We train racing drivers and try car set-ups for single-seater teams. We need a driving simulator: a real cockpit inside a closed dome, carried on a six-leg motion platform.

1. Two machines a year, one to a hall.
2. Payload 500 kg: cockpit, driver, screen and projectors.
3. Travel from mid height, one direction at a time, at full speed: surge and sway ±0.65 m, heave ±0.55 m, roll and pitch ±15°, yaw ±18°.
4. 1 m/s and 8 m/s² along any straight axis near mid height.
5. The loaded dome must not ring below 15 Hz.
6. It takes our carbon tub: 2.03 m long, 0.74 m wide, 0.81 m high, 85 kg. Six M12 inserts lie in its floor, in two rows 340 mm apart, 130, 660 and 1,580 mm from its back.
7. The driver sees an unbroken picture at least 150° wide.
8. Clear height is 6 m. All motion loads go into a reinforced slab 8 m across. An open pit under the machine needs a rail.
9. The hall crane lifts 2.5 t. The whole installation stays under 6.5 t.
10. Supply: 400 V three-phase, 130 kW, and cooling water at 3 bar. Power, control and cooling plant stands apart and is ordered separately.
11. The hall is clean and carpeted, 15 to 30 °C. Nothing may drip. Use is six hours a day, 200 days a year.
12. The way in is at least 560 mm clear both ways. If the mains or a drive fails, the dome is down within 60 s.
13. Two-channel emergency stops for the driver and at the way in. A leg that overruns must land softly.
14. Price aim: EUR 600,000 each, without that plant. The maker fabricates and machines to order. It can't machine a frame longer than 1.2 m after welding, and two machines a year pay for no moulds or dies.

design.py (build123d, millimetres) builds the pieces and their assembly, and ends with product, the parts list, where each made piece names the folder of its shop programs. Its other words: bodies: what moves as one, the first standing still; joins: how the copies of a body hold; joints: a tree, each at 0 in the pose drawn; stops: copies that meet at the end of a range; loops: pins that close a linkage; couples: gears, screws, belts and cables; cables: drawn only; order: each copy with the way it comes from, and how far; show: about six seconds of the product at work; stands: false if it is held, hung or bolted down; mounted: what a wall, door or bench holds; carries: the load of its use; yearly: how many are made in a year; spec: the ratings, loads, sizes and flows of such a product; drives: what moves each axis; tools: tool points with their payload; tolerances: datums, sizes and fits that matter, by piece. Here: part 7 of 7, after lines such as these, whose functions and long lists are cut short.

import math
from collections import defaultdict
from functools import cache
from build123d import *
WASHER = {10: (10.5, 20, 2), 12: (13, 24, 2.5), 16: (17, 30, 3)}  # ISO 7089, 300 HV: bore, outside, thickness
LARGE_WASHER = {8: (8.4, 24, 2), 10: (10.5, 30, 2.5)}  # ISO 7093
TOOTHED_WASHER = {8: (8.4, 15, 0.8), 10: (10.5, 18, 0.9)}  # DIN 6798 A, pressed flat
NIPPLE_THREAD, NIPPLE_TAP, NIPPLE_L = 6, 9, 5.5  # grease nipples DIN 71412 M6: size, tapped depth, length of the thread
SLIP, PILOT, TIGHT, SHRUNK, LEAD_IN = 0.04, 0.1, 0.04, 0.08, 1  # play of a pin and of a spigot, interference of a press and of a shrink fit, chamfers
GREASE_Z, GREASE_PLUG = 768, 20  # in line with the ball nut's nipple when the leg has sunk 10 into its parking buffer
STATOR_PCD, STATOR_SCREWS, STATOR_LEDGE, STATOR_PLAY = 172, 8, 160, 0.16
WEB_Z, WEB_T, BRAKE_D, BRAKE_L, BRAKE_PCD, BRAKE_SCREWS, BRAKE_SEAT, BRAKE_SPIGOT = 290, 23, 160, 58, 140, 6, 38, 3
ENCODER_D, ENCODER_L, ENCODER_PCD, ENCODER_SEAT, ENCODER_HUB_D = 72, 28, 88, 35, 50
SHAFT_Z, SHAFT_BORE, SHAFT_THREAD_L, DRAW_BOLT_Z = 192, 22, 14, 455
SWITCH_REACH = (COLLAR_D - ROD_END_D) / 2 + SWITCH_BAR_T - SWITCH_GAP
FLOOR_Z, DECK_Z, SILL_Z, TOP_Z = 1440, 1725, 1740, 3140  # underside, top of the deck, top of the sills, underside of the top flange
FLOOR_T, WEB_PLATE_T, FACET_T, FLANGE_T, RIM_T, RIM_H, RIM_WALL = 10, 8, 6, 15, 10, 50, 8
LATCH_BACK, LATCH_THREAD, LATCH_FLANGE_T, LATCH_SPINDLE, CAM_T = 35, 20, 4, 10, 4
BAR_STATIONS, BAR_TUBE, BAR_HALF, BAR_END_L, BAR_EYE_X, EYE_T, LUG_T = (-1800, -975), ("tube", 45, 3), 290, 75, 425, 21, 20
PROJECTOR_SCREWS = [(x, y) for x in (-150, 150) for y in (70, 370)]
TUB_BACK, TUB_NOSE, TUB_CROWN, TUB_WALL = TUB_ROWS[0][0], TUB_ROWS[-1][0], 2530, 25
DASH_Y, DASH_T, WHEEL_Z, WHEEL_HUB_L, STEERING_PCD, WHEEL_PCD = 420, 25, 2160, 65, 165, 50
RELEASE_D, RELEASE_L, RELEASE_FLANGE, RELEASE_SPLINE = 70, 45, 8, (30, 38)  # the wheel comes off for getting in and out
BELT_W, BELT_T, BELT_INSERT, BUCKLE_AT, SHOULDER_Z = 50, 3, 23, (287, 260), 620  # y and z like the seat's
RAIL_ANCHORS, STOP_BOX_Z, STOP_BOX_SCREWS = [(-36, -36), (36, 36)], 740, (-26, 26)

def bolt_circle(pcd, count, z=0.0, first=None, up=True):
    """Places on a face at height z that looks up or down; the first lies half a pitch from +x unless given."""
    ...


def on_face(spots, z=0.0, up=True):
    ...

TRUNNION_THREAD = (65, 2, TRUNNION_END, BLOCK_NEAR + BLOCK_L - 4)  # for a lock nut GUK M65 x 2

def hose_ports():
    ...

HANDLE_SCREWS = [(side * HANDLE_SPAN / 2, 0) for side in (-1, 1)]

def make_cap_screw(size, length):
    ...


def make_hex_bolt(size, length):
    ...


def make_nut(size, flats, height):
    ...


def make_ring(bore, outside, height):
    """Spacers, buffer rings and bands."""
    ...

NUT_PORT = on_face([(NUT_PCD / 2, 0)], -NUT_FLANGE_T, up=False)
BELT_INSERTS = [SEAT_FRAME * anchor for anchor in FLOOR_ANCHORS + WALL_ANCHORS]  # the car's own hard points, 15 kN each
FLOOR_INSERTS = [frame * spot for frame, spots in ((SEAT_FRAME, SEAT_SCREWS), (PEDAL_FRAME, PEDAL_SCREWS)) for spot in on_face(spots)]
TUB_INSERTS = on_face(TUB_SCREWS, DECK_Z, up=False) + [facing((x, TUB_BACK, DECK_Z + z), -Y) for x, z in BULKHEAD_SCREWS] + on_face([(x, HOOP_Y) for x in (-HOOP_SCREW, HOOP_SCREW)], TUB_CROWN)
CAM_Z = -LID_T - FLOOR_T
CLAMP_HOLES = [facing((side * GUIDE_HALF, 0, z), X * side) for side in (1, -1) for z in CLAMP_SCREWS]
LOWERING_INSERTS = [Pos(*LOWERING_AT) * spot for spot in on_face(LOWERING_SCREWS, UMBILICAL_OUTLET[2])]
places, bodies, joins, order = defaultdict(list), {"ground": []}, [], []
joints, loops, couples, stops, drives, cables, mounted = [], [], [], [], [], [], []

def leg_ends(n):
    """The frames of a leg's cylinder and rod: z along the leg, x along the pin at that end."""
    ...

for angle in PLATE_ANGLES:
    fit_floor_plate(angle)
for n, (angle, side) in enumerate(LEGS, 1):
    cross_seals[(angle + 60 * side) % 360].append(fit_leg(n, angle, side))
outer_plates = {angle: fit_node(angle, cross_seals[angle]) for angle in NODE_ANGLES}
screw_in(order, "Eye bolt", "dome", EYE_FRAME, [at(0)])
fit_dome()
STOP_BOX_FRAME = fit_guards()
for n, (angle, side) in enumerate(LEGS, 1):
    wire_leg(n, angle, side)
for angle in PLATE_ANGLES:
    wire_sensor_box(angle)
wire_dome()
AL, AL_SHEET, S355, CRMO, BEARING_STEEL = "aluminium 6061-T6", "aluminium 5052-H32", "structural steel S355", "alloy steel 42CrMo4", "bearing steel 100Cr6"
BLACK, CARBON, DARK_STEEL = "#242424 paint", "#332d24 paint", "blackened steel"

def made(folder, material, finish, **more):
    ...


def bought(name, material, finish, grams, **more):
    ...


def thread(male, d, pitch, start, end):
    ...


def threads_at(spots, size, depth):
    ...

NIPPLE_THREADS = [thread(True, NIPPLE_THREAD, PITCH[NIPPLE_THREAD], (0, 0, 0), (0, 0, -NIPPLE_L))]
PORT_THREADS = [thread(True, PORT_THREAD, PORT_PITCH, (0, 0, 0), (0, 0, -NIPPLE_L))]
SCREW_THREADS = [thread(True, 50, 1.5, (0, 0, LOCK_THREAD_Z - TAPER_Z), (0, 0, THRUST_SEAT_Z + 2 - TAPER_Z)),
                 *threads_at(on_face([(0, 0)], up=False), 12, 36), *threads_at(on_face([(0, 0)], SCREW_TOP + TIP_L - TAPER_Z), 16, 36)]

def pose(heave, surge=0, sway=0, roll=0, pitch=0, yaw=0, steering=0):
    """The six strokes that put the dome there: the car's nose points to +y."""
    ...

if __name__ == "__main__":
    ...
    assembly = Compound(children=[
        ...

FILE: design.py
        *[place * make_cap_screw(12, 60) for place in places["Screw M12x60"]],  # Screw M12x60
        *[place * make_cap_screw(12, 120) for place in places["Screw M12x120"]],  # Screw M12x120
        *[place * make_cap_screw(12, 130) for place in places["Screw M12x130"]],  # Screw M12x130
        *[place * make_cap_screw(12, 150) for place in places["Screw M12x150"]],  # Screw M12x150
        *[place * make_cap_screw(12, 200) for place in places["Screw M12x200"]],  # Screw M12x200
        *[place * make_cap_screw(16, 35) for place in places["Screw M16x35"]],  # Screw M16x35
        *[place * make_cap_screw(16, 40) for place in places["Screw M16x40"]],  # Screw M16x40
        *[place * make_cap_screw(16, 70) for place in places["Screw M16x70"]],  # Screw M16x70
        *[place * make_cap_screw(16, 90) for place in places["Screw M16x90"]],  # Screw M16x90
        *[place * make_cap_screw(16, 180) for place in places["Screw M16x180"]],  # Screw M16x180
        *[place * make_hex_bolt(10, 30) for place in places["Bolt M10x30"]],  # Bolt M10x30
        *[place * make_hex_bolt(10, 40) for place in places["Bolt M10x40"]],  # Bolt M10x40
        *[place * make_hex_bolt(12, 25) for place in places["Bolt M12x25"]],  # Bolt M12x25
        *[place * make_hex_bolt(12, 35) for place in places["Bolt M12x35"]],  # Bolt M12x35
        *[place * make_hex_bolt(16, 55) for place in places["Bolt M16x55"]],  # Bolt M16x55
        *[place * make_hex_bolt(16, 80) for place in places["Bolt M16x80"]],  # Bolt M16x80
        *[place * make_ring(*WASHER[10]) for place in places["Washer M10"]],  # Washer M10
        *[place * make_ring(*WASHER[12]) for place in places["Washer M12"]],  # Washer M12
        *[place * make_ring(*WASHER[16]) for place in places["Washer M16"]],  # Washer M16
        *[place * make_ring(*LARGE_WASHER[8]) for place in places["Large washer M8"]],  # Large washer M8
        *[place * make_ring(*LARGE_WASHER[10]) for place in places["Large washer M10"]],  # Large washer M10
        *[place * make_nut(10, 16, 8.4) for place in places["Nut M10"]],  # Nut M10
        *[place * make_nut(12, 18, 10.8) for place in places["Nut M12"]],  # Nut M12
        *[place * make_ring(*TOOTHED_WASHER[8]) for place in places["Toothed washer M8"]],  # Toothed washer M8
        *[place * make_ring(*TOOTHED_WASHER[10]) for place in places["Toothed washer M10"]],  # Toothed washer M10
    ])

WATER_IN, WATER_OUT = (list((leg_ends(1)[0] * port).position) for port in hose_ports())

product = {
    "name": "Hexapod race car driving simulator",
    "yearly": 2,
    "pieces": {
        "Floor plate": made("floor_plate", S355, BLACK),
        "Bearing block": made("bearing_block", S355, BLACK),
        "Block cap": made("block_cap", AL, BLACK),
        "Trunnion": made("trunnion", CRMO, DARK_STEEL, threads=[thread(True, 65, 2, (0, 0, TRUNNION_THREAD[2]), (0, 0, TRUNNION_THREAD[3]))]),
        "Upper cross": made("upper_cross", CRMO, DARK_STEEL),
        "Yoke": made("yoke", CRMO, DARK_STEEL),
        "Pivot pin": made("pivot_pin", CRMO, "steel"),
        "Pivot sleeve": made("pivot_sleeve", CRMO, "steel"),
        "Foot cap": made("foot_cap", AL, BLACK),
        "Motor housing": made("motor_housing", AL, BLACK),
        "Terminal cover": made("terminal_cover", AL, BLACK),
        "Terminal box": made("terminal_box", AL, BLACK),
        "Thrust housing": made("thrust_housing", AL, BLACK),
        "Tube foot": made("tube_foot", AL, BLACK),
        "Tube head": made("tube_head", AL, BLACK),
        "Guide housing": made("guide_housing", AL, BLACK),
        "Rod end": made("rod_end", AL, BLACK),
        "Node outer plate": made("node_outer_plate", AL, BLACK),
        "Node inner plate": made("node_inner_plate", AL, BLACK),
        "Node top plate": made("node_top_plate", AL, BLACK),
        "Node rib": made("node_rib", AL, BLACK),
        "Node cap": made("node_cap", AL, BLACK),
        "Node cheek": made("node_cheek", AL, "#343b44 paint"),
        "Bearing retainer": made("bearing_retainer", AL, "aluminium"),
        "Gland": made("gland", AL, "aluminium"),
        "Buffer disc": made("buffer_disc", AL, "aluminium"),
        "Stroke disc": made("stroke_disc", AL, "aluminium"),
        "Switch bar": made("switch_bar", AL, "aluminium"),
        "Outer tube": bought("filament-wound carbon cylinder tube 250 x 234.5 x 1800, with self-lubricating liner", "carbon fibre composite", CARBON, 16400),
        "Leg board": made("leg_board", "FR4", "green plastic"),
        "Rotor shaft": made("rotor_shaft", CRMO, "steel", threads=[thread(True, ENCODER_SEAT, 1.5, (0, 0, 0), (0, 0, SHAFT_THREAD_L))]),
        "Brake spacer": made("brake_spacer", CRMO, "steel"),
        "Guide bush": made("guide_bush", "phosphor bronze", "bronze"),
        "Piston": made("piston", S355, "steel"),
        "Rod": made("rod", S355, "chrome"),
        "Rod plug": made("rod_plug", S355, "steel"),
        "Screw steady": made("screw_steady", "phenolic laminate", "#8a5a2b plastic"),
        "Pin bearing outer ring": bought("tapered roller bearing 32008 X", BEARING_STEEL, "steel", 90),
        "Pin bearing inner ring": bought("tapered roller bearing 32008 X", BEARING_STEEL, "steel", 180),
        "Cross bearing outer ring": bought("tapered roller bearing 32010 X", BEARING_STEEL, "steel", 120),
        "Cross bearing inner ring": bought("tapered roller bearing 32010 X", BEARING_STEEL, "steel", 250),
        "Main bearing outer ring": bought("tapered roller bearing 32016 X", BEARING_STEEL, "steel", 420),
        "Main bearing inner ring": bought("tapered roller bearing 32016 X", BEARING_STEEL, "steel", 860),
        "Trunnion bearing outer ring": bought("tapered roller bearing 32013 X", BEARING_STEEL, "steel", 210),
        "Trunnion bearing inner ring": bought("tapered roller bearing 32013 X", BEARING_STEEL, "steel", 430),
        "Thrust bearing outer ring": bought("angular contact ball bearing 7310 B, paired back to back", BEARING_STEEL, "steel", 470),
        "Thrust bearing inner ring": bought("angular contact ball bearing 7310 B, paired back to back", BEARING_STEEL, "steel", 630),
        "Tail bearing outer ring": bought("ball bearing 6208-2RS", BEARING_STEEL, "steel", 150),
        "Tail bearing inner ring": bought("ball bearing 6208-2RS", BEARING_STEEL, "steel", 220),
        "Pin seal": bought("shaft seal 50 x 68 x 7", "rubber NBR", "black rubber", 18),
        "Cross seal": bought("shaft seal 60 x 80 x 8", "rubber NBR", "black rubber", 26),
        "Trunnion seal": bought("shaft seal 100 x 125 x 12", "rubber NBR", "black rubber", 75),
        "Screw seal": bought("shaft seal 60 x 80 x 10", "rubber NBR", "black rubber", 32),
        "Rotor seal": bought("shaft seal 80 x 100 x 10", "rubber FKM", "black rubber", 45),
        "Rod wiper": bought("rod wiper 140 x 152 x 8", "rubber NBR", "black rubber", 30),
        "Lock nut M65": bought("self-locking slotted nut GUK M65 x 2", "steel", "steel", 270, threads=[thread(False, 65, 2, (0, 0, 0), (0, 0, 17))]),
        "Lock nut M50": bought("self-locking slotted nut GUK M50 x 1.5", "steel", "steel", 170, threads=[thread(False, 50, 1.5, (0, 0, 0), (0, 0, 14))]),
        "Lock nut M35": bought("self-locking slotted nut GUK M35 x 1.5", "steel", "steel", 85, threads=[thread(False, 35, 1.5, (0, 0, 0), (0, 0, 11))]),
        "Pin shim": bought("shim rings DIN 988 40 x 50, a pack of about 1", "steel", "steel", 5.4),
        "Cross shim": bought("laminated shim 72 x 80, peeled to about 1", "steel", "steel", 7.3),
        "Thrust shim": bought("shim rings DIN 988 90 x 110, a pack of about 1", "steel", "steel", 24),
        "Brake shim": bought("support and shim rings DIN 988 40 x 50, a pack of about 5", "steel", "steel", 27),
        "Wave spring": bought("bearing preload wave spring 79 x 71, free 4, 300 N at 2", "spring steel", "steel", 6),
        "Grease plug": bought("socket pipe plug DIN 906 M20 x 1.5", "steel", "zinc steel", 18, threads=[thread(True, GREASE_PLUG, 1.5, (0, 0, 0), (0, 0, -10))]),
        "Grease nipple": bought("grease nipple DIN 71412 A M6", "steel", "brass", 2.5, threads=NIPPLE_THREADS),
        "Thrust nipple": bought("grease nipple DIN 71412 A M10 x 1", "steel", "brass", 8, threads=PORT_THREADS),
        "Grease relief": bought("grease relief fitting M10 x 1, opens at 0.2 bar", "steel", "brass", 9, threads=PORT_THREADS),
        "Nut nipple": bought("angled grease nipple DIN 71412 C M6, long", "steel", "zinc steel", 15, threads=NIPPLE_THREADS),
        "Magnet ring": bought("flexible magnetic strip 12 x 5, 710 long, laid as a ring", "bonded ferrite", "black plastic", 155),
        "Eye bolt": bought("eye bolt DIN 580 M8", "steel", "zinc steel", 50, threads=[thread(True, 8, 1.25, (0, 0, 0), (0, 0, -13))]),
        "Earth lug": bought("earth cable lug 16 mm2, M8", "copper", "zinc steel", 10),
        "Dowel 20x50": {"bought": "ISO2338 20x50"},
        "Ball screw": bought("ground ball screw 63 x 50 with preloaded flange nut", BEARING_STEEL, "steel", 40550, threads=SCREW_THREADS),
        "Ball nut": bought("ground ball screw 63 x 50 with preloaded flange nut", BEARING_STEEL, "steel", 13000, threads=threads_at(NUT_PORT, NIPPLE_THREAD, NIPPLE_TAP)),
        "Motor stator": bought("frameless water-cooled servo motor 186 x 240, 560 V, 110 N m rated, 220 N m peak, 1200 rpm", "steel", "copper", 23000, threads=threads_at(bolt_circle(STATOR_PCD, STATOR_SCREWS, up=False), 6, 14)),
        "Motor rotor": bought("frameless water-cooled servo motor 186 x 240, 560 V, 110 N m rated, 220 N m peak, 1200 rpm", "steel", "steel", 10000),
        "Brake body": bought("permanent-magnet holding brake 160, shut without power, 24 V 45 W, 180 N m", "steel", DARK_STEEL, 6500, threads=threads_at(bolt_circle(ENCODER_PCD, 2, -BRAKE_L, up=False), 4, 12)),
        "Brake disc": bought("permanent-magnet holding brake 160, shut without power, 24 V 45 W, 180 N m", "steel", "steel", 900),
        "Encoder case": bought("hollow-shaft multi-turn absolute encoder 5 V, bore 35, with stator coupling", "aluminium", "aluminium", 200),
        "Encoder hub": bought("hollow-shaft multi-turn absolute encoder 5 V, bore 35, with stator coupling", "steel", "steel", 160),
        "Encoder tether": bought("hollow-shaft multi-turn absolute encoder 5 V, bore 35, with stator coupling", "stainless spring steel 301", "steel", 7, flexible=True),
        "Winding sensor": bought("winding temperature sensor Pt1000, insulated", "PPS-GF40", "white plastic", 0.15),
        "Steady washer": bought("large washer ISO 7093 M16, 17 x 50 x 3", "steel", "zinc steel", 41),
        "Set screw M8x20": {"bought": "ISO4026 M8x20"},
        "Brake key": bought("parallel key DIN 6885 A 10 x 8 x 32", "steel", "steel", 19),
        "Steering key": bought("parallel key DIN 6885 A 10 x 8 x 32, for the steering shaft", "steel", "steel", 19),
        "Wear band": made("wear_band", "phenolic laminate", "#8a5a2b plastic"),
        "Buffer ring": bought("microcellular polyurethane ring buffer 226 x 156 x 28, 0.5 g/cm3, 500 J at 60 kN", "polyurethane foam", "#d8d5cc plastic", 295),
        "Stroke buffer": bought("microcellular polyurethane ring buffer 222 x 150 x 28, 0.5 g/cm3, 500 J at 60 kN", "polyurethane foam", "#d8d5cc plastic", 295),
        "Power connector": bought("keyed power connector M40, 630 V 75 A, 4 + 2 poles, straight flange socket with plug", "zinc", "zinc steel", 520),
        "Signal connector": bought("keyed signal connector M23, 12 poles, straight flange socket with plug", "zinc", "zinc steel", 130),
        "Terminal block": bought("screw terminal block, four poles 10 mm2, 800 V 57 A", "PA6 V0", "#8d8f90 plastic", 55),
        "Cable gland": {"bought": "GLAND M12"},
        "Hose fitting": bought("push-in fitting M12 x 1.5 for 14 mm hose, with sealing ring", "brass", "zinc steel", 45, threads=[thread(True, 12, 1.5, (0, 0, 0), (0, 0, -10))]),
        "Breather": bought("sintered breather filter M24 x 1.5", "brass", "brass", 55, threads=[thread(True, 24, 1.5, (0, 0, 0), (0, 0, -12))]),
        "Park switch": bought("inductive safety switch M12 x 1, 24 V, two pulse-tested outputs, on only with steel within 4 mm, with plug", "stainless steel 304", "steel", 40, threads=[thread(True, 12, 1, (0, 0, 0), (0, 0, -SWITCH_REACH))]),
        "End switch": bought("bistable magnetic limit switch 24 V, open from the magnet's passing until it comes back", "PA6", "black plastic", 15),
        "Sensor box": bought("passive distribution box 24 V, two keyed eight-pole M12 sockets with their plugs", "PBT-GF30", "#2f8f46 plastic", 160),
        "Cable strap": bought("cable tie 12 x 850", "PA6", "#9a937f plastic", 16, flexible=True),
        "Foot strap": bought("cable tie 12 x 780", "PA6", "black plastic", 15, flexible=True),
        "Board spacer": bought("spacer 3.2 x 6 x 6", "PA6", "white plastic", 0.2),
        "Jacket O-ring": {"bought": "ORING 180x3"},
        "Dowel 16x28": {"bought": "ISO2338 16x28"},
        "Dowel 16x50": {"bought": "ISO2338 16x50"},
        "Dowel 16x80": {"bought": "ISO2338 16x80"},
        "Anchor": bought("heavy-duty concrete anchor M24, with washer and nut", "steel", "zinc steel", 450),
        "Countersunk screw M20x70": bought("countersunk socket screw M20 x 70, class 10.9", "steel", DARK_STEEL, 200, threads=[thread(True, 20, 2.5, (0, 0, -14), (0, 0, -70))]),
        "Levelling screw": {"bought": "ISO4017 M20x60"},
        "Floor grid": made("floor_grid", AL, BLACK),
        "Deck": made("deck", AL, BLACK),
        "Front beam": made("front_beam", AL, BLACK),
        "Front web": made("front_web", AL, BLACK),
        "Keel web": made("keel_web", AL, BLACK),
        "Cross web": made("cross_web", AL, BLACK),
        "Side web": made("side_web", AL, BLACK),
        "Front rim web": made("front_rim_web", AL, BLACK),
        "Rim web": made("rim_web", AL, BLACK),
        "Outrigger": made("outrigger", AL, BLACK),
        "Node outrigger": made("node_outrigger", AL, BLACK),
        "Node fascia": made("node_fascia", AL, BLACK),
        "Infill fascia": made("infill_fascia", AL, BLACK),
        "Front sill": made("front_sill", AL, BLACK),
        "Rear sill": made("rear_sill", AL, BLACK),
        "Infill sill": made("infill_sill", AL, BLACK),
        "Tub arch": made("tub_arch", AL, BLACK),
        "IO plate": made("io_plate", AL, BLACK),
        "Node shelf": made("node_shelf", AL, BLACK),
        "Node apron": made("node_apron", AL, BLACK),
        "Node face": made("node_face", AL, BLACK),
        "Node flank": made("node_flank", AL, BLACK),
        "Mouth facet": made("mouth_facet", AL, BLACK),
        "Front gable": made("front_gable", AL, BLACK),
        "Front spandrel": made("front_spandrel", AL, BLACK),
        "Lower facet": made("lower_facet", AL, BLACK),
        "Beam web": made("beam_web", AL, BLACK),
        "Beam back": made("beam_back", AL, BLACK),
        "Chin": made("chin", AL, BLACK),
        "Knee plate": made("knee_plate", AL, BLACK),
        "Bay side": made("bay_side", AL, BLACK),
        "Bar lug": made("bar_lug", AL, BLACK),
        "Joint flange": made("joint_flange", AL, BLACK),
        "Infill flange": made("infill_flange", AL, BLACK),
        "Rear spandrel": made("rear_spandrel", AL, BLACK),
        "Rear gable": made("rear_gable", AL, BLACK),
        "Rear lower facet": made("rear_lower_facet", AL, BLACK),
        "Skirt facet": made("skirt_facet", AL, BLACK),
        "Infill gable": made("infill_gable", AL, BLACK),
        "Infill skirt": made("infill_skirt", AL, BLACK),
        "Front top flange": made("front_top_flange", AL, BLACK),
        "Node top flange": made("node_top_flange", AL, BLACK),
        "Front rim": made("front_rim", AL, BLACK),
        "Node rim": made("node_rim", AL, BLACK),
        "Front rib": made("front_rib", AL, BLACK),
        "Side rib": made("side_rib", AL, BLACK),
        "Roof gusset": made("roof_gusset", AL, BLACK),
        "Projector tray": made("projector_tray", AL, BLACK),
        "Beam shoe": made("beam_shoe", AL, BLACK),
        "Speaker hanger": made("speaker_hanger", AL, BLACK),
        "Speaker stay": made("speaker_stay", AL, BLACK),
        "Hanger tube": made("hanger_tube", AL, BLACK),
        "Waist block": made("waist_block", AL, BLACK),
        "Front waist tube": made("front_waist_tube", AL, BLACK),
        "Mouth tube": made("mouth_tube", AL, BLACK),
        "Post tube": made("post_tube", AL, BLACK),
        "Front brace": made("front_brace", AL, BLACK),
        "Front strut": made("front_strut", AL, BLACK),
        "Bay bar": made("bay_bar", AL, BLACK),
        "Rear waist tube": made("rear_waist_tube", AL, BLACK),
        "Rear brace": made("rear_brace", AL, BLACK),
        "Rear strut": made("rear_strut", AL, BLACK),
        "Stay tube": made("stay_tube", AL, BLACK),
        "Infill block": made("infill_block", AL, BLACK),
        "Infill stub": made("infill_stub", AL, BLACK),
        "Infill tie": made("infill_tie", AL, BLACK),
        "Infill raker": made("infill_raker", AL, BLACK),
        "Infill riser": made("infill_riser", AL, BLACK),
        "Infill prop": made("infill_prop", AL, BLACK),
        "Infill leg": made("infill_leg", AL, BLACK),
        "Mouth upstand": made("mouth_upstand", AL, BLACK),
        "Front upstand": made("front_upstand", AL, BLACK),
        "Node upstand": made("node_upstand", AL, BLACK),
        "Front rib cap": made("front_rib_cap", AL, BLACK),
        "Side rib cap": made("side_rib_cap", AL, BLACK),
        "Ridge cap": made("ridge_cap", AL, BLACK),
        "Roof beam": made("roof_beam", AL, BLACK),
        "Screen post": made("screen_post", AL, BLACK),
        "Guide bar": made("guide_bar", AL, BLACK),
        "Guard post": made("guard_post", S355, BLACK),
        "Guard slat": made("guard_slat", S355, BLACK),
        "Guard runner": made("guard_runner", S355, BLACK),
        "Guard brace": made("guard_brace", S355, BLACK),
        "Ramp rail": made("ramp_rail", S355, BLACK),
        "Low post": made("low_post", S355, BLACK),
        "Middle post": made("middle_post", S355, BLACK),
        "High post": made("high_post", S355, BLACK),
        "Pit post": made("pit_post", S355, BLACK),
        "Left rail": made("left_rail", S355, BLACK),
        "Right rail": made("right_rail", S355, BLACK),
        "Side rail": made("side_rail", S355, BLACK),
        "Ladder stile": made("ladder_stile", S355, BLACK),
        "Ladder rung": made("ladder_rung", S355, BLACK),
        "Ladder top": made("ladder_top", S355, BLACK),
        "Rail foot": made("rail_foot", S355, BLACK),
        "Screen hanger": made("screen_hanger", AL, BLACK),
        "Infill top flange": made("infill_top_flange", AL, BLACK),
        "Infill rim": made("infill_rim", AL, BLACK),
        "Hub plate": made("hub_plate", AL, BLACK),
        "Screen top rib": made("screen_top_rib", AL, BLACK),
        "Screen ledge": made("screen_ledge", AL, BLACK),
        "Screen foot": made("screen_foot", AL, BLACK),
        "Bar end": made("bar_end", AL, BLACK),
        "Guide cheek": made("guide_cheek", AL, BLACK),
        "IO cover": made("io_cover", AL, BLACK),
        "Hoop plate": made("hoop_plate", AL, BLACK),
        "Wheel hub": made("wheel_hub", S355, BLACK),
        "Infill upstand": made("infill_upstand", AL_SHEET, BLACK),
        "Hub drum": made("hub_drum", AL_SHEET, BLACK),
        "Screen panel": made("screen_panel", AL_SHEET, "#e9eeea paint"),
        "Seam strip": made("seam_strip", AL_SHEET, "#e9eeea paint"),
        "Roll hoop": made("roll_hoop", "aluminium 6061-T4", BLACK),
        "Bulkhead": made("bulkhead", AL, "aluminium"),
        "Cockpit board": made("cockpit_board", "FR4", "green plastic"),
        "Backing ring": made("backing_ring", CRMO, "steel"),
        "Pin spacer": made("pin_spacer", CRMO, "steel"),

        "Striker ring": made("striker_ring", S355, BLACK),
        "Hatch deck": made("hatch_deck", AL, BLACK),
        "Hatch lid": made("hatch_lid", AL, BLACK),
        "Bulkhead foot": made("bulkhead_foot", AL, "aluminium"),
        "Tub": bought("carbon monocoque of a single-seater race car", "carbon fibre composite", "#1b1b1b paint", 85000, threads=threads_at(TUB_INSERTS, 12, TUB_WALL) + threads_at(BELT_INSERTS, 12, BELT_INSERT) + threads_at(FLOOR_INSERTS, 8, 20)),
        "Seat": bought("padded carbon race seat shell, floor mounted", "carbon fibre composite", "#303030 plastic", 7000),
        "Harness": bought("six-point race harness FIA 8853, polyester webbing, with bolt-in end plates and rotary buckle", "fabric", "#8c1c1c plastic", 1300),
        "Pedal box": bought("floor-mounted race pedal box with travel and pressure sensors, 5 V", "aluminium", "aluminium", 5500),
        "Steering motor": bought("direct-drive steering servo motor 325 V, 30 N m rated, 60 N m peak, with encoder, torque sensor and a slip ring in its hollow shaft", "steel", BLACK, 22000, threads=threads_at(bolt_circle(STEERING_PCD, 4), 10, 24)),
        "Steering shaft": bought("direct-drive steering servo motor 325 V, 30 N m rated, 60 N m peak, with encoder, torque sensor and a slip ring in its hollow shaft", "steel", "steel", 1250),
        "Steering wheel": bought("formula steering wheel with display", "carbon fibre composite", "black plastic", 1500),
        "Release spline": bought("splined steering wheel quick release with six contacts, 3 x M6 on 50", "steel", "steel", 380),
        "Release collar": bought("splined steering wheel quick release with six contacts, 3 x M6 on 50", "aluminium", "aluminium", 290, threads=threads_at(bolt_circle(WHEEL_PCD, 3, RELEASE_L), 6, 14)),
        "Stop button": bought("emergency stop button 22 mm, two break contacts, 24 V", "PA6", "#c8201a plastic", 60, threads=[thread(True, 22, 1, (0, 0, 0), (0, 0, -45))]),
        "Stop button nut": bought("ring nut M22 x 1", "PA6", "black plastic", 3, threads=[thread(False, 22, 1, (0, 0, 0), (0, 0, 8))]),
        "Stop box button": bought("emergency stop station 72 x 72 x 60, two break contacts, 24 V", "PA6", "#c8201a plastic", 60),
        "Stop box": bought("emergency stop station 72 x 72 x 60, two break contacts, 24 V", "PC", "#e8b400 plastic", 120, threads=threads_at(on_face([(0, y) for y in STOP_BOX_SCREWS], up=False), 5, 14)),
        "Shaker": bought("bass shaker 4 ohm 400 W", "steel", "#45474a paint", 9000),
        "Belt tensioner": bought("seat belt tensioner 24 V 60 W", "aluminium", "aluminium", 900),
        "Projector": bought("simulation projector 230 V 450 W, with its own fans and loop-through sockets", "PC-ABS V0", "#3a3c3e plastic", 13000, threads=threads_at(on_face(PROJECTOR_SCREWS, up=False), 8, 20)),
        "Speaker": bought("active loudspeaker 230 V 100 W", "ABS", "black plastic", 6500, threads=threads_at(on_face([(-60, 0), (60, 0)], up=False), 8, 20)),
        "Video extender": bought("fibre video extender and mains splitter, 230 V 15 W", "aluminium", "aluminium", 900, threads=threads_at(on_face([(-60, 0), (60, 0)], up=False), 6, 20)),
        "Rod end bearing": bought("male rod end M16", "steel", "steel", 220, threads=[thread(True, 16, 2, (-25, 0, 0), (BAR_HALF + BAR_END_L - BAR_EYE_X - 28, 0, 0))]),
        "Thin nut M16": {"bought": "ISO4035 M16"},
        "Cable clamp": bought("split strain relief block with rubber inserts for five cables", "PA6-GF30", "black plastic", 110, threads=threads_at(CLAMP_HOLES, 6, 15)),
        "Deck leaf": bought("torque hinge 90 wide, 12 N m, with a stop at 90 degrees", "stainless steel 304", "steel", 260),
        "Lid leaf": bought("torque hinge 90 wide, 12 N m, with a stop at 90 degrees", "stainless steel 304", "steel", 130),
        "Latch housing": bought("quarter-turn cam latch M20 with detent, worked from both sides", "zinc", "zinc steel", 50, threads=[thread(True, LATCH_THREAD, 1.5, (0, 0, 0), (0, 0, CAM_Z + PILOT))]),
        "Latch handle": bought("quarter-turn cam latch M20 with detent, worked from both sides", "zinc", "zinc steel", 75),
        "Latch cam": bought("quarter-turn cam latch M20 with detent, worked from both sides", "zinc", "zinc steel", 110),
        "Hatch switch": bought("inductive safety switch M12 x 1, 24 V, two outputs, with plug", "stainless steel 304", "steel", 35, threads=[thread(True, 12, 1, (0, 0, 0), (0, 0, 1 - FLOOR_T))]),
        "Grab handle": bought("bow handle 200 x 20, M8", "aluminium", "aluminium", 260, threads=threads_at(on_face(HANDLE_SCREWS, up=False), 8, 20)),
        "Seam filler": bought("flexible sandable epoxy resin filler, white", "resin", "#e9eeea paint", 13),
        "Screen shim": bought("slotted shims 35 x 35, slot 11, a pack of about 6", "stainless steel 304", "steel", 46),
        "Marker lamp": bought("self-adhesive blue marker lamp, self-contained with its own cell", "PC", "#2a55ff plastic", 10),
        "Supply gland": bought("cable gland M20 x 1.5, for 7 to 13", "PA6", "black plastic", 9, threads=[thread(True, 20, 1.5, (0, 0, 0), (0, 0, -8))]),
        "Rail anchor": bought("concrete anchor M8, with washer and nut", "steel", "zinc steel", 16),
        "Rail plug": bought("ribbed tube insert 30 x 30", "LDPE", "black plastic", 6),
        "Guard plug": bought("ribbed tube insert 50 x 50", "LDPE", "black plastic", 18),
        "Ladder plug": bought("ribbed tube insert 120 x 30", "LDPE", "black plastic", 28),
        "Floor outlet": bought("floor outlet box with six M40, six M23 and three M16 sockets, twelve hose couplings and their plugs, to the drive cabinet and chiller", "steel", BLACK, 20000),
        "Umbilical outlet": bought("floor outlet box with six keyed sockets and their plugs, to the drive cabinet", "steel", BLACK, 7000, threads=threads_at(LOWERING_INSERTS, 5, 12)),
        "Lowering station": bought("control station with a key switch and six hold-to-run buttons, 24 V", "PC", "#e8b400 plastic", 900),
        "Screw M3x14": {"bought": "ISO4762 M3x14"},
        "Screw M3x10": {"bought": "ISO4762 M3x10"},
        "Screw M4x10": {"bought": "ISO4762 M4x10"},
        "Screw M5x12": {"bought": "ISO4762 M5x12"},
        "Screw M5x40": {"bought": "ISO4762 M5x40"},
        "Screw M5x60": {"bought": "ISO4762 M5x60"},
        "Screw M6x10": {"bought": "ISO4762 M6x10"},
        "Screw M6x20": {"bought": "ISO4762 M6x20"},
        "Screw M6x40": {"bought": "ISO4762 M6x40"},
        "Screw M6x60": {"bought": "ISO4762 M6x60"},
        "Screw M8x20": {"bought": "ISO4762 M8x20"},
        "Screw M8x25": {"bought": "ISO4762 M8x25"},
        "Screw M8x50": {"bought": "ISO4762 M8x50"},
        "Screw M8x75": {"bought": "ISO4762 M8x75"},
        "Screw M8x100": {"bought": "ISO4762 M8x100"},
        "Screw M10x30": {"bought": "ISO4762 M10x30"},
        "Screw M10x45": {"bought": "ISO4762 M10x45"},
        "Screw M10x55": {"bought": "ISO4762 M10x55"},
        "Screw M10x120": {"bought": "ISO4762 M10x120"},
        "Screw M12x40": {"bought": "ISO4762 M12x40"},
        "Screw M12x45": {"bought": "ISO4762 M12x45"},
        "Screw M12x50": {"bought": "ISO4762 M12x50"},
        "Screw M12x60": {"bought": "ISO4762 M12x60"},
        "Screw M12x120": {"bought": "ISO4762 M12x120"},
        "Screw M12x130": {"bought": "ISO4762 M12x130"},
        "Screw M12x150": {"bought": "ISO4762 M12x150"},
        "Screw M12x200": {"bought": "ISO4762 M12x200"},
        "Screw M16x35": {"bought": "ISO4762 M16x35"},
        "Screw M16x40": {"bought": "ISO4762 M16x40"},
        "Screw M16x70": {"bought": "ISO4762 M16x70"},
        "Screw M16x90": {"bought": "ISO4762 M16x90"},
        "Screw M16x180": {"bought": "ISO4762 M16x180"},
        "Bolt M10x30": {"bought": "ISO4017 M10x30"},
        "Bolt M10x40": {"bought": "ISO4017 M10x40"},
        "Bolt M12x25": {"bought": "ISO4017 M12x25"},
        "Bolt M12x35": {"bought": "ISO4017 M12x35"},
        "Bolt M16x55": {"bought": "ISO4017 M16x55"},
        "Bolt M16x80": {"bought": "ISO4017 M16x80"},
        "Washer M10": {"bought": "ISO7089 M10"},
        "Washer M12": {"bought": "ISO7089 M12"},
        "Washer M16": {"bought": "ISO7089 M16"},
        "Large washer M8": bought("large washer ISO 7093 M8, 8.4 x 24 x 2", "steel", "zinc steel", 6.2),
        "Large washer M10": bought("large washer ISO 7093 M10, 10.5 x 30 x 2.5", "steel", "zinc steel", 12),
        "Nut M10": {"bought": "ISO4032 M10"},
        "Nut M12": {"bought": "ISO4032 M12"},
        "Toothed washer M8": bought("serrated lock washer DIN 6798 A 8.4", "stainless steel 304", "steel", 0.8),
        "Toothed washer M10": bought("serrated lock washer DIN 6798 A 10.5", "stainless steel 304", "steel", 1.2),
    },
    "bodies": bodies,
    "joins": joins,
    "joints": joints,
    "loops": loops,
    "couples": couples,
    "stops": stops,
    "drives": drives,
    "tools": [{"on": "Deck-1", "at": [0, 0, DECK_Z], "payload_kg": 500}],
    # Supply rails, all from the drive cabinet (400 V three-phase, 200 A, left out) through the two floor outlets:
    #   560 V DC bus, 240 A peak: six servo drives, 25 A rated and 55 A peak, each through its orange 4 x 6 mm2 cable and M40 plug to a stator
    #   408 V, 7 Ah, return-to-park battery: 34 lead blocks in the cabinet, on the bus through a diode; a start needs it charged
    #   24 V, 12 A, brakes: each drive's own safe brake output, 1.9 A on a pair of its own in the grey M23 cable; a 33 V clamp on the leg board shuts the brake in 50 ms
    #   24 V, 12 A, brake release: from a stabilised 20 A, 24 Ah battery supply, which also backs the brake and control rails for an hour; through the lowering station's six two-pole relays,
    #     on a second pair in each M23 cable, to a fuse and a changeover relay on the leg board. It needs no drive, controller or mains
    #   24 V, 3 A, controls, never cut by a stop: through each M23 cable to a leg board, 0.1 A; through a grey 12 x 0.34 mm2 cable to the box on each bearing block, 0.2 A,
    #     and on by a thin cable to each leg's two limit switches and park switch; to the lowering station's key and buttons;
    #     and through the pale umbilical cable to the cockpit board, 0.3 A, for the hatch switch and the pedals' 5 V
    #   5 V, 0.2 A, made on each leg board: the absolute encoder. The winding's Pt1000 has a floating pair to the drive
    #   325 V DC, 20 A peak: steering drive, through the black umbilical cable, with an earth core to the motor's case, the encoder and the wheel's slip ring
    #   24 V, 10 A, belts, fused 8 A in the cabinet: pale umbilical cable (3 x 2.5 + 4 x 2 x 0.25 mm2, 0.8 V lost) to the cockpit board, which switches the two tensioners, 2.5 A each
    #   230 V, 6.8 A, behind a 10 A breaker and a 30 mA RCD: blue umbilical cable to the splitter on the roof, looped through three projectors to two speakers;
    #     video comes by the pale fibre cable; the dome's weldment has a 16 mm2 earth lead and screw of its own, and each leg the earth core of its orange cable
    #   40 V audio, 10 A: amplifier, through the red umbilical cable to the shaker
    #   Stop circuit, two channels: the buttons on the dash, on the rail (for the helper at the ladder), on the hall's wall and at the operator's desk, the hatch switch and the hall's door locks;
    #     wall, desk and doors are the building's. A stop cuts the belts' rail and the steering's torque at once. The legs ramp down at 5 m/s2
    #     (safe stop 1), the brakes shut at standstill, and only then is their torque taken off. Past a limit switch a leg may run at 50 mm/s only, to park
    #   Parked: both outputs of all six park switches carry current to inputs of their own on the safety relay, so a broken lead, pulled plug or lost rail reads as not parked.
    #     The doors unlock when parked, or when the torque is off and a key is turned outside them; from inside they always open, which is a stop
    #   Mains failure: the batteries carry the ramp, and the drives run the dome down level to park at 50 mm/s, in 26 s at most
    #   Drive fault: all brakes shut at once, with 23 kN a leg, less than peak thrust, and normally closed contactors put each motor on resistors, 0.7 ohm a phase with its winding.
    #     The lowering station's key locks the drives out; each button then opens one leg's brake while it is held, if that leg's contactor has closed. Under 7 kN the leg sinks at 50 mm/s, with 13 A.
    #     The helper lets the longest legs down first, then all six onto their buffers: 20 s from working height, 45 s from the top
    #     Only with two legs of one node near full stroke and the rest parked does the weight not do it; the battery and a sound drive, plugged over at the floor outlet, then draw them in
    #   Water, 6 x 4 l/min at 3 bar: the chiller, through a blue and a red hose to each stator's jacket
    "cables": cables,
    "order": order,
    "stands": False,
    "mounted": mounted,
    # Dowel holes are reamed through both pieces as they stand screwed together, and the two are marked as a pair; a node's seats are held in line by two mandrels meanwhile
    "tolerances": {"together": [["Floor plate", "Bearing block"], ["Node outer plate", "Node top plate"], ["Node inner plate", "Node top plate"], ["Node shelf", "Node top plate"]]},
    "carries": [{"on": ["Seat-1"], "newtons": 2000}, {"on": ["Seat-1"], "newtons": 2000, "way": [0, -1, 0]},  # a driver at 2 g
                {"on": ["Harness-1"], "newtons": 2500, "way": [0, 0.8, 0.6]}, {"on": ["Hatch lid-1"], "newtons": 1500}],  # thrown forward and up; a helper on the lid
    # The mass is an estimate: a dome of 2 t, six legs of 0.5 t, three floor plates of 0.25 t, and 0.15 t of rails
    "spec": {"grams": 5900000, "volts": 400, "watts": 130000, "flows": [{"of": "water", "bar": 3, "in": WATER_IN, "out": WATER_OUT, "bore": 6}]},
    "show": [{"move": pose(850), "seconds": 1.2},  # rise from the parking buffers
             {"move": pose(850, surge=-450, pitch=12), "seconds": 0.9},  # accelerate
             {"move": pose(900, surge=350, pitch=-12), "seconds": 1},  # brake
             {"move": pose(900, sway=-300, roll=-10, yaw=12, steering=-110), "seconds": 1},  # left-hander
             {"move": pose(900, sway=300, roll=10, yaw=-12, steering=110), "seconds": 1.2},  # right-hander
             {"move": pose(0), "seconds": 1.2}],
}
